Our rack servers often ship with some of their 3.5-inch hot-swap drive bays empty.
We need a blank for those bays, because an open one lets cooling air bypass the drives and lets radio noise out.

1. Volume is 500,000 a year. The price aim is $0.60 each, tooling aside.
2. The bay is steel and fixed, 107.3 mm between its side walls. Drive carriers are 26.1 mm high, and so must the blank's frame be. The gap to the next carrier or the cage, above and below, is 0.4 to 1.0 mm.
3. Each side wall has a ledge 1.5 mm deep. It starts 22.5 mm behind the carriers' front plane and reaches from 20.0 mm above their underside to the top of the bay. The right wall has two latch holes, 2 mm high and 5 mm long, centred 6.6 and 19.5 mm above the underside, with front edges 12.0 mm behind the front plane.
4. We store and ship these by the thousand: no deeper than 80 mm, no heavier than 40 g.
5. One hand fits and removes it from the cold aisle, without tools, with the server running and the neighbouring bays full. Releasing it takes 15 N at most. It lasts 100 removals.
6. It withstands 50 N pushed on its face when home, 50 N on its release, and a 50 N pull without the release being worked.
7. It closes at least 90% of the carrier's front area to air.
8. It makes metal contact with the chassis or the neighbours right round the bay's mouth, at points no more than 15 mm apart. No opening in the shielding passes a 6 mm ball.
9. A neighbouring carrier can be swapped with the blank in place, for at most 40 N of extra push.
10. Plastics are UL 94 V-0. It still works after ten years fitted, at up to 45 °C.

---

**What the bay dictates**

The blank has three jobs: close the hole, bridge it electrically, and come out in one hand. The bay fixes the outside. I take 106.8 mm over the guiding faces, which leaves 0.25 mm a side, and 26.1 mm of height. The load cases are a thumb pushing 50 N on a blank already home, a hard 50 N on the release, a 50 N tug on a latched blank, and a neighbour sliding past whatever touches it. The last one is easy to forget, and it shapes the contacts.

A full-length dummy carrier would guide well, but the 80 mm limit rules it out. A shallow cap is the other extreme. If it guided only from the front lobes at 10.6 mm to the end of a 21 mm flange, 0.5 mm of total play over 10.4 mm would skew the 104 mm face by 5 mm. Two arms that run back to 68 mm stretch the guided length to about 56 mm, and the skew drops to 0.9 mm. So the layout is a shallow front with two arms.

**Metal box or plastic frame**

A folded steel box would shield by itself. With 21 mm flanges and full-height arms of this length it has about 10,600 mm² of sheet. At 0.8 mm that is 10.6 × 0.8 × 7.85 = 67 g, over the limit. At 0.4 mm it is 33 g, inside, but the latch and finger pockets would still be extra pieces, and $0.60 doesn't pay for them. I choose a moulded PC-ABS V-0 frame with everything for the hand in it, and one thin metal piece for everything electrical.

Plating the frame would save that piece, but the coating would wear where neighbours slide, and plastic contacts would relax over ten years. Conductive foam has the same trouble: it takes a set, and a passing carrier shears it. Spring steel does neither.

**Letting go with one hand**

With the neighbours fitted, only the face can be reached. I put a grip in the middle and a pocket on each side of it. The thumb goes in the left pocket. A finger in the right one pushes a tab toward the thumb, and the same pinch pulls the blank out.

A separate slide with a coil spring would work, but it adds two pieces and their assembly. Instead the right pocket is itself the latch: a cup joined to the end wall, cut free of both flanges by slits, on two beams that root in the right arm. The wall carries two barbs for the bay's holes.

The beams bend over the 11 mm between the cup's gussets and the slits' ends, and their necks are 2.1 mm thick. Nearer the cup they are 2.7 mm, but their roots give a little, so I reckon with 2.1 mm over the whole 11. A 7 degree swing is 0.122 rad, so the mean strain is about 0.122 × 2.1 / (2 × 11) = 1.2%. The moment peaks at the slits' ends, 26 mm from the tab, so there it is at least 1.2 × 26 / 23 = 1.4%. Over 6 mm the mean would be 2.1%, too much for repeated use. Two beams 5.2 mm high have I = 8 mm⁴. With a modulus of 2.3 GPa the moment is 2,300 × 8 × 0.122 / 11 = 204 N·mm, and over the 23 mm lever to the tab that is about 9 N.

The swing draws the barbs' tips in by about 1.7 mm. They stand 1.4 mm beyond the guides, so they finish 0.3 mm inside them and come free even with the blank lying against the right wall. The tab then meets a web behind the grip, so a hard squeeze cannot overstrain the beams. At 50 N, 3.6 mm from the web's root, a 1.4 mm web loaded over 18.6 mm sees 50 × 3.6 / 6.1 = 30 MPa, before counting its ties to the flanges.

The barbs' catch faces lean back 13 degrees. The arc they swing on leans about 15 degrees there, so they climb less than 0.1 mm as they release, and a straight pull has little tendency to swing them out of the holes. Their entry ramps are at 35 degrees.

Inward, small ears on the top flange stop against the bay's ledges. Their rear faces slope, so they touch first at the ledges' inner edges and may dent there. Their roots are 4.7 × 2.5 mm, so 50 N shears the pair at 50 / 23.5 = 2 MPa.

**Eighteen contacts from one sheet**

Separate clips would each need placing, and each would need a joint to the next. One sheet of 301 stainless spring steel, 0.15 mm thick, does it all: a back plate 21 mm high, eight fingers above, eight below, and a bowed leaf at each side.

The fingers are 5 mm wide at 10.9 mm pitch and rise 1.9 mm through windows in the flanges, which covers the 1.0 mm gap. The flange is their hard stop. Their tips are turned down inside the windows, where nothing can snag them. A neighbour going in meets a 35 degree slope. With friction of 0.3, the push is tan(35 + 16.7) = 1.27 times the force that presses the finger down; at 45 degrees it would be 1.86 times. The rear slope runs 0.1 mm under the window's rear edge, which cams the finger down if it is pushed back.

I estimate 35 N for a row at the 0.4 mm gap. Stiffness goes with thickness cubed, so 0.2 mm strip would multiply that by 2.4 and break the 40 N limit.

The leaves stand 1.1 mm beyond the guides on the right and 1.5 mm on the left. The most a wall can move away from its guide is 0.5 mm, so both always touch.

**Making it**

At 500,000 a year a steel mould and a progressive die pay for themselves. The mould opens front to back, with four slides for the windows, side ports and barbs. That asks for 0.6 degrees of draft inside, 2 degrees in the windows and ports, and a grip cored from behind. The die holds the strip by two 3 mm holes in the plate. Nothing is bought finished.

Screws or clips would cost more than pins already in the moulding, so the shield is heat-staked on six 1.2 mm pins: two on stays behind the grip and one near each corner. One stay hole locates, and the other is 0.4 mm longer.

Assembly is a single push. The body lies face down in a nest and the shield goes straight in from the rear. The fingers must duck 1.9 + 1.2 = 3.1 mm to pass under the flange. That works them hard once, and it needs sloped shoes in the nest to lead them in. Whether they stay below yield isn't shown, and must be worked out before the die is cut. They rise into their windows, the pins are formed, and each finger and the latch are checked for spring.

**Check against the brief**

1. Price: not costed; quotes for both pieces and the staking must settle it before release. The moulded-in latch, the single sheet and the staking serve it.
2. Height: met, 26.1 mm for the frame. The fingers span the gaps.
3. Bay: met. There is 0.25 mm of play a side, the arms clear the ledges by at least 0.2 mm sideways and 0.3 mm below, and the barbs catch by at least 0.9 mm anywhere within it, less the little that the right leaf pushes them in.
4. Depth and mass: met, 68.4 mm and 28 g.
5. One hand, no tool: met by layout. Release force, about 9 N, the push that fits the blank against both rows of fingers at once, and 100 removals: to be tested, once the peak strain at the slits' 1 mm corners is worked out.
6. The three 50 N loads: to be tested. The sums give 2 MPa of shear at the ears' roots and 30 MPa at the web. The pull's line passes within 0.5 mm of the point that the latch swings about, so it should hardly move the barbs.
7. Air: met. The slits and the cup's vent leave about 125 mm² of 2,700 mm² open, or 5%.
8. Contact spacing: met along the top and bottom, with 5.9 mm between fingers. **Missed at the four corners**, where it is about 23 mm round from the last finger to the leaf. One more finger at this pitch would reach past the end of the plate and over the end wall. Before release the shield must gain a contact at each corner, which the model still lacks, with no more than eight in all pressing on a neighbour, since ten would take its push to 35 × 10 / 8 = 44 N. Ball: met as drawn, about 5.5 mm at a corner with the widest gap and all the play on one side. How far the leaf's push on its wing widens that is still to be reckoned.
9. Neighbour's swap: to be tested first, since 35 N is close to the limit.
10. V-0: met by the grade, to be confirmed at the 0.9 mm ribs and the flanges' 0.7 mm rear edges. Ten years: to be tested. The latch rests almost unloaded, with only the right leaf's heel on it.

Two more weaknesses stay open. Outward, only the bay's wall stops the latch, so in the hand more than some 9 N the wrong way could overbend it. The frame needs an outward stop, which isn't in the model yet. And the barbs' hold depends on the bay's width: 0.5 mm of play a side would leave only 0.4 mm of catch. The buyer must tell us the tolerance on the 107.3 mm; if it allows that much, the barbs and their swing must grow.

design.py (build123d, millimetres) builds the pieces and their assembly, and ends with product, the parts list, where each made piece names the folder of its shop programs. Its other words: bodies: what moves as one, the first standing still; joins: how the copies of a body hold; flexible: thin and springy; stops: copies that meet at the end of a range; order: each copy with the way it comes from, and how far; show: about six seconds of the product at work; stands: false if it is held, hung or bolted down; mounted: what a wall, door or bench holds; set: formed after fitting; part_of: the larger machine; limbs: a latch, tab or flap that bends as part of its piece; yearly: how many are made in a year; spec: the ratings, loads, sizes and flows of such a product; tools: tool points with their payload.

FILE: design.py
"""Blank for a 3.5-inch hot-swap drive bay: a moulded frame with its own latch, and a stamped EMI shield."""
from math import cos, pi, radians, tan

from build123d import *


# Frame: x runs from the middle, y from the front edge, z from the underside
HEIGHT, DEPTH = 26.1, 68
MID = HEIGHT / 2
MIDDLE = Plane.XY.offset(MID)
WALL, EDGE_R, CORNER_R = 1.5, 0.4, 0.6
DRAFT, FRONT_DRAFT = tan(radians(0.6)), 0.2  # slope of the inside; taper of the short walls at the front
STAY_DRAFT, SLIDE_DRAFT = 0.5, 2  # degrees
FRONT_X, LOWER_X, UPPER_X = 52, 52.4, 51.7  # half widths: front edge, arm below its rail, arm above it
GUIDE_X = 53.4  # half width over lobes, ears, rails and ribs, for the server maker's own bay, which follows no public standard

# Flanges
FLANGE, FLANGE_DEPTH = 2.5, 21
LEDGE = 1.2  # thickness behind the finger windows, and at the tails, which don't thin to an edge
LEDGE_X, LEDGE_TAIL_X = 41.5, 42.5  # inner edge
BAR_X, BAR_RAMP = 41.4, (1.2, 0.5)  # the flange is thinned over the fingers, with a ramp under its rear edge
LOBE_Y, LOBE_HALF = 10.6, 5.2  # the mould parts at the lobes' crests
EAR_Y = (17.7, 20.5, 22.2, 22.6)  # the ears' rear faces stop the blank in its bay
RIB_Y, RIB_H = 20.3, 1.9
MARK_AT, MARK_SIZE, MARK_DEPTH = (-47.4, 11.3), (8.8, 3.7), 0.4  # recess that marks the top
FINGERS, PITCH = 8, 10.9
FINGER_X = [(i - (FINGERS - 1) / 2) * PITCH for i in range(FINGERS)]
WINDOW_W, WINDOW_Y = 6.2, (10, 18.7)

# Front: a grip between two finger pockets
GRIP_X, GRIP_Y = 27.4, 0.9
GRIP_BACK = 2.1  # cored out from behind
PAD_Y, PAD_H, PAD_BEVEL = -0.4, 19.2, 0.5
END_X, END_Y = 51.4, 2
POCKET_X, POCKET_R = 49.3, 2
POCKET_BACK = WINDOW_Y[0]
POCKET_Y = POCKET_BACK - WALL
WEB, WEB_Y, STOP_X = 1.4, 8.8, 25.6  # a web behind the grip, whose face stops the tab

# The shield is staked to two stays behind the grip, and at its corners to four low posts on the flanges
STAY_X, STAY_SIZE = (PITCH, -PITCH), (1.3, 6)
STAY_RIB = 0.9  # ties each stay to both flanges, which back the fingers
POST_X, POST_Z = 43.4, 2.9  # the pin's height over the flange's face; the latch swings clear between the right pair
PIN_D, PIN_TIP_D, PIN_CONE = 1.2, 0.4, 0.7
STAY_HEAD, POST_HEAD = (2.4, 2.4, 0.6), (3.2, 1.4, 0.6)  # width, height, thickness; the posts' are oblong, to leave the tool room

# Arms: channels with a guide rail outside; the left arm's outside mirrors the right one's
ARM_Y, INNER_X, INNER_LOW_X = 31, 50.5, 51.1  # inner faces at the tail, above and below the rail
RAIL_Z = (11.7, 19.2)
BUMP_Y, BUMP_HALF, BUMP = 42.8, 3.2, 0.5  # a solid bump on the rail narrows the play in the bay's guide
SLOT_Y, SLOT_Z = (36, 48.5), (RAIL_Z[1] + BUMP, 22.7)
RIGHT_PORT, LEFT_PORT = (41.6, 17.2), (47, 16.3)  # rear end and top of the port in each arm
PORT_Y, PORT_H = 13, 6.5  # its run forward, round the shield's leaf
SEAT_X, SEAT_Y, SEAT_RAMP = 50.6, 16, (49.6, 18.5)  # a seat in each port props the leaf's heel, which a ramp leads up
GROOVE_X, GROOVE_Y, GROOVE_Z, GROOVE_SLOPE = 52.2, 40, (13.1, 17.7), 0.8
BEAD_X, BEAD_W, BEAD_H = 46.8, 1.2, 0.6
LEAD_IN, LEAD_SIDE, LEAD_UNDER = 1.5, 0.3, 0.5
LEAD_LEAF = 0.3  # inside each tail, for the leaf

# Latch: a cup on two beams, which bend between the gussets and the slits' ends
LATCH_X, LATCH_H, SLIT_END, SLIT_R = 51.8, 16.8, 30, 1
BEAM_X = 49  # inner face of the beams
NECK_X, NECK_Y, NECK_R = 51.3, (21, 24), 3
SCOOP_X, SCOOP_Y, SCOOP_FOOT = 40, 9.2, 2
TAB_X, TAB_Y, TAB_H, TAB_BAR = (28.3, 32), (2.5, 5.3), 18.6, 1.6
VENT_X, VENT_H = 35.5, 10.4
SCOOP_MIDDLE = [(TAB_X[1], TAB_Y[1] + 1), (VENT_X, SCOOP_Y - 0.2), (SCOOP_X, SCOOP_Y + WALL / 2)]  # a line inside the scoop's wall
GUSSET, GUSSET_END, GUSSET_CORNER = 2, 19, (32.5, 12)  # two gussets brace the tab against the beams
SINK_X, LIP_W, LIP_H = 33, 1, 0.8  # a sink round the tab, and a lip that narrows the slit at the cup's back; both flanges have them
SINK_Y = TAB_Y[0] + EDGE_R  # the core ends behind the tab's rounded edges
SINK_DRAFT = 0.5  # taper of the sink's side, along which core and cavity shut on each other
BARB_Y, BARB_LEN, BARB_OUT, BARB_LAND, BARB_H, BARB_SPAN = 12, 5.6, 3, 0.6, 1.4, 12.9
BARB_RAKE = 0.7  # the catch face leans back a little less than the arc that it swings on
HINGE = ((BEAM_X + NECK_X) / 2, (NECK_Y[1] + SLIT_END) / 2)
SWING_H = TAB_H + 0.1  # all that swings lies within this height, between the posts
SWING = 7  # degrees, until the tab meets its stop; the barbs are then inside the guides

# Shield: each path gives the corners of one face of the sheet
SHEET, PLATE_Y, PLATE_H = 0.15, 20.5, 21  # full-hard strip; the back plate fills the frame
ROOT_H, RELIEF = 11, 0.6  # slits free each finger down to this band of the plate
STAKE_HOLE, STAKE_SLOT = PIN_D + 0.2, 0.4  # the hole on the right stay locates; that on the left is this much longer
NOTCH_W, NOTCH_DEPTH = 1.7, 1.1  # in the plate's edges, for the posts' pins
PILOT_D, PILOT_X = 3, (-2 * PITCH, 2 * PITCH)  # the die's pilots and the loading tool hold the plate here
FINGER_W, CREST_Y, RISE = 5, 14.3, 1.9
FRONT_SLOPE = radians(35)  # a neighbour meets it on its way in
REAR_SLOPE = radians(40)  # runs straight to the root, close under the window's edge, which cams the finger down
HEEL_DROP, TIP = 0.1, 1  # each free tip is turned down inside its window, where nothing can snag it
ROOT_R, CREST_R, HEEL_R = FINGER_RADII = (0.9, 1.6, 0.8)
ROOT_Y, PEAK = PLATE_Y + SHEET, MID + RISE + CREST_R * (cos((REAR_SLOPE - FRONT_SLOPE) / 2) / cos((REAR_SLOPE + FRONT_SLOPE) / 2) - 1)
HEEL_Y, HEEL_Z = CREST_Y - (PEAK - MID + HEEL_DROP) / tan(FRONT_SLOPE), MID - HEEL_DROP
FINGER_PATH = [(ROOT_Y, 0), (ROOT_Y, PEAK - (ROOT_Y - CREST_Y) * tan(REAR_SLOPE)), (CREST_Y, PEAK), (HEEL_Y, HEEL_Z), (HEEL_Y, HEEL_Z - TIP)]
LEAF_W, LEAF_ROOT_X, LEAF_CREST = 5.5, 51.3, (55.1, 23)
LEAF_HEEL, LEAF_TIP = (SEAT_X, 15.1), (SEAT_X + 0.3, 14)  # the tip is turned up, so that a round heel slides on the seat
FOLD_R, BOW_R = 1.2, 6
LEAF_RADII = (FOLD_R, FOLD_R, FOLD_R, BOW_R, FOLD_R)
WING_X, WING_SETBACK = 48.7, 2.5  # a wing ends close to the arm, and narrows to its leaf this far before the fold
RIGHT_WING = (47.8, 31.5)  # x of the plate's end and y of the fold; the wing slants to leave the latch room to swing
LEFT_WING = (48.4, 40)  # the leaf on this side


def block(x, y, z, mode=Mode.ADD):
    """A box between the given limits."""
    with Locations((sum(x) / 2, sum(y) / 2, sum(z) / 2)):
        Box(abs(x[1] - x[0]), y[1] - y[0], z[1] - z[0], mode=mode)


def outline(*points):
    Polygon(*points, align=None)


def across(y):
    """The plane at y that faces the front, with x and z as its axes."""
    return Plane.XZ.offset(-y)


def about_middle(height):
    return MID - height / 2, MID + height / 2


def opening(x, y, z):
    """Cuts an opening through the right wall, which narrows inward from its face at x."""
    with BuildSketch(Plane.YZ.offset(x)) as mouth, Locations((sum(y) / 2, sum(z) / 2)):
        Rectangle(y[1] - y[0], z[1] - z[0])
    extrude(mouth.sketch, amount=LEDGE_X - x, taper=SLIDE_DRAFT, mode=Mode.SUBTRACT)


def flange(arm_edge):
    """A U-shaped flange with its outer face on z = 0; arm_edge runs from the lobe to the tail."""
    start, end = (LOWER_X, LOBE_Y - LOBE_HALF), (LOWER_X, LOBE_Y + LOBE_HALF)
    with BuildPart() as plate:
        with BuildSketch() as plan:
            with BuildLine():
                Polyline((0, 0), (FRONT_X, 0), start)
                ThreePointArc(start, (GUIDE_X, LOBE_Y), end)
                Polyline(end, *arm_edge, (LEDGE_TAIL_X, DEPTH), (LEDGE_X, FLANGE_DEPTH), (0, FLANGE_DEPTH), (0, 0))
            make_face()
            fillet(plan.vertices().sort_by_distance((LEDGE_X, FLANGE_DEPTH))[0], CORNER_R)
            mirror(about=Plane.YZ)
        extrude(amount=FLANGE)
        with BuildSketch(Plane.YZ):
            outline((0, FLANGE - FRONT_DRAFT), (LOBE_Y, FLANGE), (0, FLANGE))
        extrude(amount=GUIDE_X, both=True, mode=Mode.SUBTRACT)
        sides = [e for e in plate.edges().group_by(Axis.Z)[0] if abs(e.center().X) > LEDGE_TAIL_X and e.center().Y < DEPTH]
        fillet(sides + plate.edges().group_by(Axis.Y)[0], EDGE_R)
    return plate.part


def front_wall():
    """The left pocket and the grip with its bevelled pad, before they are cored out."""
    with BuildPart() as wall:
        with BuildSketch(Plane.XY.offset(LEDGE)) as plan:
            outline((-POCKET_X - FRONT_DRAFT / 2, (END_Y + POCKET_Y) / 2), (-POCKET_X, POCKET_Y), (-GRIP_X - FRONT_DRAFT, POCKET_Y),
                    (-GRIP_X, GRIP_Y), (GRIP_X, GRIP_Y), (GRIP_X, PORT_Y), (-POCKET_X - WALL, PORT_Y))
            fillet(plan.vertices().filter_by_position(Axis.Y, POCKET_Y, POCKET_BACK), POCKET_R)
        extrude(amount=HEIGHT - 2 * LEDGE)
        block((-GRIP_X, GRIP_X), (PAD_Y, GRIP_Y), about_middle(PAD_H))
        chamfer(wall.edges().group_by(Axis.Y)[0], PAD_BEVEL)
    return wall.part


def end_wall(outside):
    """An end wall at full height with the leaf's port and seat, drawn on the right; outside runs from the parting to the arm."""
    with BuildPart() as wall:
        with BuildSketch(Plane.XY.offset(LEDGE)) as plan:
            outline((POCKET_X + FRONT_DRAFT, END_Y), (END_X - FRONT_DRAFT, END_Y), *outside,
                    (BEAM_X, ARM_Y), (BEAM_X, POCKET_BACK), (POCKET_X, POCKET_Y))
            fillet(plan.vertices().group_by(Axis.Y)[0], EDGE_R)
            if neck := plan.vertices().filter_by_position(Axis.Y, *NECK_Y):
                fillet(neck, NECK_R)
        extrude(amount=HEIGHT - 2 * LEDGE)
        opening(GUIDE_X, (PORT_Y, DEPTH), about_middle(PORT_H))
        with BuildSketch(MIDDLE):
            outline((BEAM_X, PORT_Y), (SEAT_X, PORT_Y), (SEAT_X, SEAT_Y), SEAT_RAMP, (BEAM_X, SEAT_RAMP[1]))
        extrude(amount=PORT_H / 2, both=True)
    return wall.part


def latch_wall():
    """The right end wall and its beams, freed from both flanges by slits, with the two barbs."""
    low = about_middle(LATCH_H)[0]
    with BuildPart() as wall:
        add(end_wall([(LATCH_X, LOBE_Y), (LATCH_X, NECK_Y[0]), (NECK_X, NECK_Y[1]), (NECK_X, SLIT_END), (UPPER_X, ARM_Y)]))
        with BuildSketch(Plane.YZ) as slit:
            outline((0, 0), (LOBE_Y, 0), (LOBE_Y, FLANGE), (SLIT_END, FLANGE), (SLIT_END, low), (LOBE_Y, low), (0, low + FRONT_DRAFT))
            fillet(slit.vertices().group_by(Axis.X)[-1], SLIT_R)
        mirror(extrude(amount=GUIDE_X, mode=Mode.SUBTRACT), MIDDLE, mode=Mode.SUBTRACT)
        with BuildSketch(MIDDLE.offset(BARB_SPAN / 2), MIDDLE.offset(-BARB_SPAN / 2)), Locations((LATCH_X, BARB_Y)):
            outline((0, 0), (BARB_OUT, BARB_RAKE), (BARB_OUT, BARB_RAKE + BARB_LAND), (0, BARB_LEN))
        extrude(amount=BARB_H / 2, both=True)
    return wall.part


def latch_cup():
    """The release tab, and the scooped back of the right pocket that ties it to the end wall."""
    with BuildPart() as cup:
        with BuildSketch(MIDDLE):
            with BuildLine():
                face = TangentArc((SCOOP_X, SCOOP_Y), (TAB_X[1], TAB_Y[1]), tangent=(-1, 0))
                back = TangentArc((SCOOP_X, SCOOP_Y + WALL), (TAB_X[1] - SCOOP_FOOT, TAB_Y[1]), tangent=(-1, 0))
                Line(face @ 1, back @ 1)
                Polyline(face @ 0, (POCKET_X, SCOOP_Y), (POCKET_X, SCOOP_Y + WALL), back @ 0)
            make_face()
        extrude(amount=LATCH_H / 2, both=True)
        block(TAB_X, TAB_Y, about_middle(TAB_H))
        fillet(cup.edges().filter_by(Axis.Z).group_by(Axis.Y)[0], EDGE_R)
        block((TAB_X[0], VENT_X), (TAB_Y[0] + TAB_BAR, SCOOP_Y + WALL), about_middle(VENT_H), Mode.SUBTRACT)
    return cup.part


def gusset():
    """The upper web behind the cup, from the tab to the beam; it tapers to the rear."""
    with BuildPart() as web:
        with BuildSketch(MIDDLE):
            outline((TAB_X[0], TAB_Y[1]), (TAB_X[1] - 1, TAB_Y[1]), *SCOOP_MIDDLE, (POCKET_X, SCOOP_Y + WALL / 2),
                    (POCKET_X, GUSSET_END), GUSSET_CORNER)
        extrude(amount=MID)
        with BuildSketch(Plane.YZ), Locations((TAB_Y[1], MID + (VENT_H + GUSSET) / 2)):
            run = GUSSET_END - TAB_Y[1]
            outline((0, -GUSSET / 2), (run, DRAFT * run - GUSSET / 2), (run, GUSSET / 2 - DRAFT * run), (0, GUSSET / 2))
        extrude(amount=GUIDE_X, mode=Mode.INTERSECT)
    return web.part


def arm(port_end, port_top):
    """An arm's wall with its rail, drawn on the right, before it is cored out."""
    with BuildPart() as wall:
        with BuildSketch(across(DEPTH)):
            outline((BEAM_X, LEDGE), (LOWER_X, LEDGE), (LOWER_X, RAIL_Z[0]), (GUIDE_X, RAIL_Z[0]), (GUIDE_X, RAIL_Z[1]),
                    (UPPER_X, RAIL_Z[1]), (UPPER_X, HEIGHT - LEDGE), (BEAM_X, HEIGHT - LEDGE))
        extrude(amount=DEPTH - ARM_Y)
        opening(UPPER_X, SLOT_Y, SLOT_Z)
        opening(GUIDE_X, (PORT_Y, port_end), (MID - PORT_H / 2, port_top))
        with BuildSketch(Plane.YZ.offset(UPPER_X)), Locations((BUMP_Y, RAIL_Z[1])):
            outline((-BUMP_HALF, 0), (BUMP_HALF, 0), (BUMP, BUMP), (-BUMP, BUMP))
        extrude(amount=GUIDE_X - UPPER_X)
    return wall.part


def hollow():
    """The room inside the frame, which opens to the rear with draft on every side."""
    inner = INNER_X - DRAFT * (DEPTH - ARM_Y)
    side = [(BEAM_X, POCKET_BACK), (BEAM_X + DRAFT * ARM_Y, ARM_Y + 1), (inner, ARM_Y + 3), (INNER_X, DEPTH)]
    run, rise = BAR_RAMP
    ledges = [(0, LEDGE + DRAFT * DEPTH), (DEPTH, LEDGE)]
    bar = [(0, LEDGE + DRAFT * FLANGE_DEPTH), (FLANGE_DEPTH - run, LEDGE), (FLANGE_DEPTH + run, LEDGE - 2 * rise)]
    with BuildPart() as height:
        for floor, half_width in ((ledges, GUIDE_X), (bar, BAR_X)):
            with BuildSketch(Plane.YZ):
                outline(*floor, *[(y, HEIGHT - z) for y, z in reversed(floor)])
            extrude(amount=half_width, both=True)

    with BuildPart() as room:
        with BuildSketch():
            outline((WALL - GRIP_X - FRONT_DRAFT, POCKET_BACK), (WALL - GRIP_X, GRIP_BACK), (GRIP_X, GRIP_BACK), (TAB_X[0], SINK_Y),
                    (SINK_X, SINK_Y), (SINK_X + SINK_DRAFT, POCKET_BACK), *side, *[(-x, y) for x, y in reversed(side)])
        extrude(amount=HEIGHT)
        add(height.part, mode=Mode.INTERSECT)

        for y, flare in ((GROOVE_Y, 0), (DEPTH - LEAD_IN, 0), (DEPTH, LEAD_LEAF)):  # a groove behind each rail keeps the wall even
            less = DRAFT * (DEPTH - y)
            low, high, wall = GROOVE_Z[0] + less, GROOVE_Z[1] - less, INNER_LOW_X - less + flare
            with BuildSketch(across(y)):
                outline((inner - less, LEDGE + less), (wall, LEDGE + less), (wall, low - GROOVE_SLOPE),
                        (GROOVE_X - less, low), (GROOVE_X - less, high), (inner - less, high + GROOVE_SLOPE))
        mirror(loft(ruled=True), Plane.YZ)

        for y in (POCKET_Y, DEPTH):  # a bead stiffens each upper ledge
            more = DRAFT * (DEPTH - y)
            with BuildSketch(across(y)), Locations((BEAD_X, HEIGHT - LEDGE)):
                Rectangle(BEAD_W + 2 * more, 2 * (BEAD_H + more))
        mirror(loft(mode=Mode.SUBTRACT), Plane.YZ, mode=Mode.SUBTRACT)
    return room.part


def pin(staked, width, height, thickness):
    """A pin for the shield along z, from the plate's seat: pointed as moulded, or formed into a head of the same volume."""
    r, tip = PIN_D / 2, PIN_TIP_D / 2
    with BuildPart() as part:
        with BuildSketch(Plane.XY.offset(SHEET)) as head:
            SlotOverall(width, height)
        if staked:
            extrude(amount=thickness)
            shank = SHEET
        else:
            shank = SHEET + head.sketch.area * thickness / (pi * r**2) - PIN_CONE * (r**2 + r * tip + tip**2) / (3 * r**2)
            with Locations((0, 0, shank + PIN_CONE / 2)):
                Cone(r, tip, PIN_CONE)
        with Locations((0, 0, shank / 2)):
            Cylinder(r, shank)
    return part.part


def make_body(staked=True):
    with BuildPart() as posts:
        with BuildSketch(across(PLATE_Y)):
            with Locations(*[(x, MID) for x in STAY_X]):
                Rectangle(*STAY_SIZE)
                Rectangle(STAY_RIB, HEIGHT)
            with Locations((0, MID)), GridLocations(2 * POST_X, HEIGHT, 2, 2):
                Rectangle(POST_HEAD[0], 2 * POST_Z + POST_HEAD[1])
        extrude(amount=PLATE_Y, taper=-STAY_DRAFT)
        with BuildSketch(), Locations((STOP_X - WEB / 2, GRIP_BACK)):
            Trapezoid(WEB, WEB_Y - GRIP_BACK, 89, align=(Align.CENTER, Align.MIN))
        extrude(amount=HEIGHT)
        add(room := hollow(), mode=Mode.INTERSECT)
        with Locations(*[(x, PLATE_Y, MID) for x in STAY_X]):
            add(pin(staked, *STAY_HEAD), rotation=(-90, 0, 0))
        with Locations(*[(x, PLATE_Y, z) for x in (POST_X, -POST_X) for z in (POST_Z, HEIGHT - POST_Z)]):
            add(pin(staked, *POST_HEAD), rotation=(-90, 0, 0))

    with BuildPart() as body:
        add(flange([(LOWER_X, RIB_Y), (GUIDE_X, RIB_Y + EDGE_R), (GUIDE_X, DEPTH)]))
        add(flange([*zip((LOWER_X, GUIDE_X, GUIDE_X, UPPER_X), EAR_Y), (UPPER_X, DEPTH)]).mirror(MIDDLE))
        for side in (1, -1):  # along the arms, the lower flange's edge drops to a rib
            block((side * LOWER_X, side * GUIDE_X), (RIB_Y, DEPTH), (RIB_H, FLANGE), Mode.SUBTRACT)
        add([front_wall(), latch_wall(), arm(*RIGHT_PORT)])
        add([wall.mirror(Plane.YZ) for wall in (end_wall([(END_X, LOBE_Y), (END_X, ARM_Y)]), arm(*LEFT_PORT))])
        for z in ((LEDGE, FLANGE + LIP_H), (HEIGHT - FLANGE - LIP_H, HEIGHT - LEDGE)):
            block((SINK_X, BEAM_X), (POCKET_BACK - LIP_W, POCKET_BACK), z)
        add(room, mode=Mode.SUBTRACT)
        add([latch_cup(), gusset(), gusset().mirror(MIDDLE), posts.part])

        with BuildSketch(), Locations(*[(x, sum(WINDOW_Y) / 2) for x in FINGER_X]):
            Rectangle(WINDOW_W, WINDOW_Y[1] - WINDOW_Y[0])
        mirror(extrude(amount=FLANGE, taper=SLIDE_DRAFT, mode=Mode.SUBTRACT), MIDDLE, mode=Mode.SUBTRACT)
        with Locations((*MARK_AT, HEIGHT)):
            Box(*MARK_SIZE, 2 * MARK_DEPTH, mode=Mode.SUBTRACT)

        with BuildSketch(Plane.YZ):  # lead-ins at the tails: underneath, then at the sides
            outline((DEPTH - LEAD_IN, 0), (DEPTH, 0), (DEPTH, LEAD_UNDER))
        extrude(amount=GUIDE_X, both=True, mode=Mode.SUBTRACT)
        for x, z in ((GUIDE_X, 0), (UPPER_X, RAIL_Z[1])):
            with BuildSketch(Plane.XY.offset(z)):
                outline((x, DEPTH - LEAD_IN), (x, DEPTH), (x - LEAD_SIDE, DEPTH))
                mirror(about=Plane.YZ)
            extrude(amount=HEIGHT, dir=(0, 0, 1), mode=Mode.SUBTRACT)
    return body.part


def wing_path(end_x, fold_y):
    """From the middle of the back plate, rearward along the arm, out through its port, and forward over the leaf."""
    return [(0, PLATE_Y), (end_x, PLATE_Y), (WING_X, fold_y), (LEAF_ROOT_X, fold_y), LEAF_CREST, LEAF_HEEL, LEAF_TIP]


def bent(path, radii):
    """The sheet's section, which lies to the left of a path."""
    with BuildSketch() as section:
        with BuildLine():
            FilletPolyline(*path, radius=radii)
            offset(amount=SHEET, side=Side.LEFT)
        make_face()
    return section.sketch

def wing(end_x, fold_y):
    """Half of the back plate with its wing and leaf, drawn on the right."""
    with BuildPart() as half:
        with BuildSketch(MIDDLE):
            add(bent(wing_path(end_x, fold_y), LEAF_RADII))
        extrude(amount=PLATE_H / 2, both=True)
        with BuildSketch(MIDDLE.offset(LEAF_W / 2)):
            shoulder, edge = fold_y - WING_SETBACK, WING_X + SHEET
            outline((edge, 0), (DEPTH, 0), (DEPTH, DEPTH), (0, DEPTH), (0, shoulder), (edge, shoulder))
        mirror(extrude(amount=MID, mode=Mode.SUBTRACT), MIDDLE, mode=Mode.SUBTRACT)
    return half.part

def make_shield():
    with BuildPart() as fingers:  # one above, one below
        with BuildSketch(Plane.YZ):
            add(bent(FINGER_PATH, FINGER_RADII))
        mirror(extrude(amount=FINGER_W / 2, both=True), Plane.XY)

    with BuildPart() as shield:
        add([wing(*RIGHT_WING), wing(*LEFT_WING).mirror(Plane.YZ)])
        with BuildSketch(across(ROOT_Y)), Locations((0, MID)):
            with GridLocations(PITCH, ROOT_H + PLATE_H, FINGERS, 2):
                Rectangle(FINGER_W, PLATE_H)
                with GridLocations(FINGER_W + RELIEF, 0, 2, 1):
                    SlotOverall(PLATE_H, RELIEF, rotation=90)
            with Locations((STAY_X[0], 0)):
                Circle(STAKE_HOLE / 2)
            with Locations((STAY_X[1], 0)):
                SlotCenterToCenter(STAKE_SLOT, STAKE_HOLE)
            with GridLocations(2 * POST_X, PLATE_H, 2, 2):
                SlotOverall(2 * NOTCH_DEPTH, NOTCH_W, rotation=90)
            with Locations(*[(x, 0) for x in PILOT_X]):
                Circle(PILOT_D / 2)
        extrude(amount=SHEET, mode=Mode.SUBTRACT)
        with Locations(*[(x, 0, MID) for x in FINGER_X]):
            add(fingers.part)
    return shield.part


if __name__ == "__main__":
    assembly = Compound(children=[
        Location((0, 0, RISE)) * make_body(),  # Body-1
        Location((0, 0, RISE)) * make_shield(),  # Shield-1
    ])

product = {
    "name": "3.5-inch drive bay blank",
    "yearly": 500000,
    "part_of": "rack server",
    "stands": False,
    "mounted": ["Body-1"],  # it lies in the bay's guides, between its ears and its barbs, and isn't bolted
    "pieces": {
        "Body": {"folder": "body", "material": "PC-ABS V0", "finish": "#2e2e31 plastic", "set": True},
        "Shield": {"folder": "shield", "material": "stainless spring steel 301", "finish": "stainless steel", "flexible": True},
    },
    "bodies": {"frame": ["Body-1", "Shield-1"]},
    "joins": [["Body-1", "Shield-1", "stake"]],
    # The beams bend along their necks, not about one axis, and only the bay's wall stops them outward
    "limbs": [{"name": "latch", "of": "Body-1", "at": [*HINGE, MID], "axis": [0, 0, -1], "range": [0, SWING],
               "box": [[GRIP_X + 0.5, 0, MID - SWING_H / 2], [LATCH_X + BARB_OUT + 1, HINGE[1], MID + SWING_H / 2]]}],
    "stops": [{"joint": "latch", "at": SWING, "between": ["latch", "Body-1"]}],  # the tab on the web behind the grip
    # One straight push: the tails cam the leaves in, and two fixed shoes in the nest funnel the fingers under the flanges
    "order": [{"put": ["Body-1"]}, {"put": ["Shield-1"], "from": [0, 1, 0], "travel": 60}],
    "show": [{"move": {"latch": angle}, "seconds": 1.5} for angle in (SWING, 0, SWING, 0)],
    "spec": {
        "size": [109.7, DEPTH - PAD_Y, round(HEIGHT + 2 * RISE, 1)],  # over the left leaf, the barbs and the fingers
        "grams": 28,
        "swap": {"pull": [0, -1, 0], "grip": "Body-1", "release": "latch", "tools": False},
        "loads": [{"on": "Body-1", "newtons": 50, "way": [0, 1, 0], "at": [0, PAD_Y, RISE + MID]},  # a thumb pushes it home
                  {"joint": "latch", "newtons": 50}],  # a hard pinch against the stop
    },
}
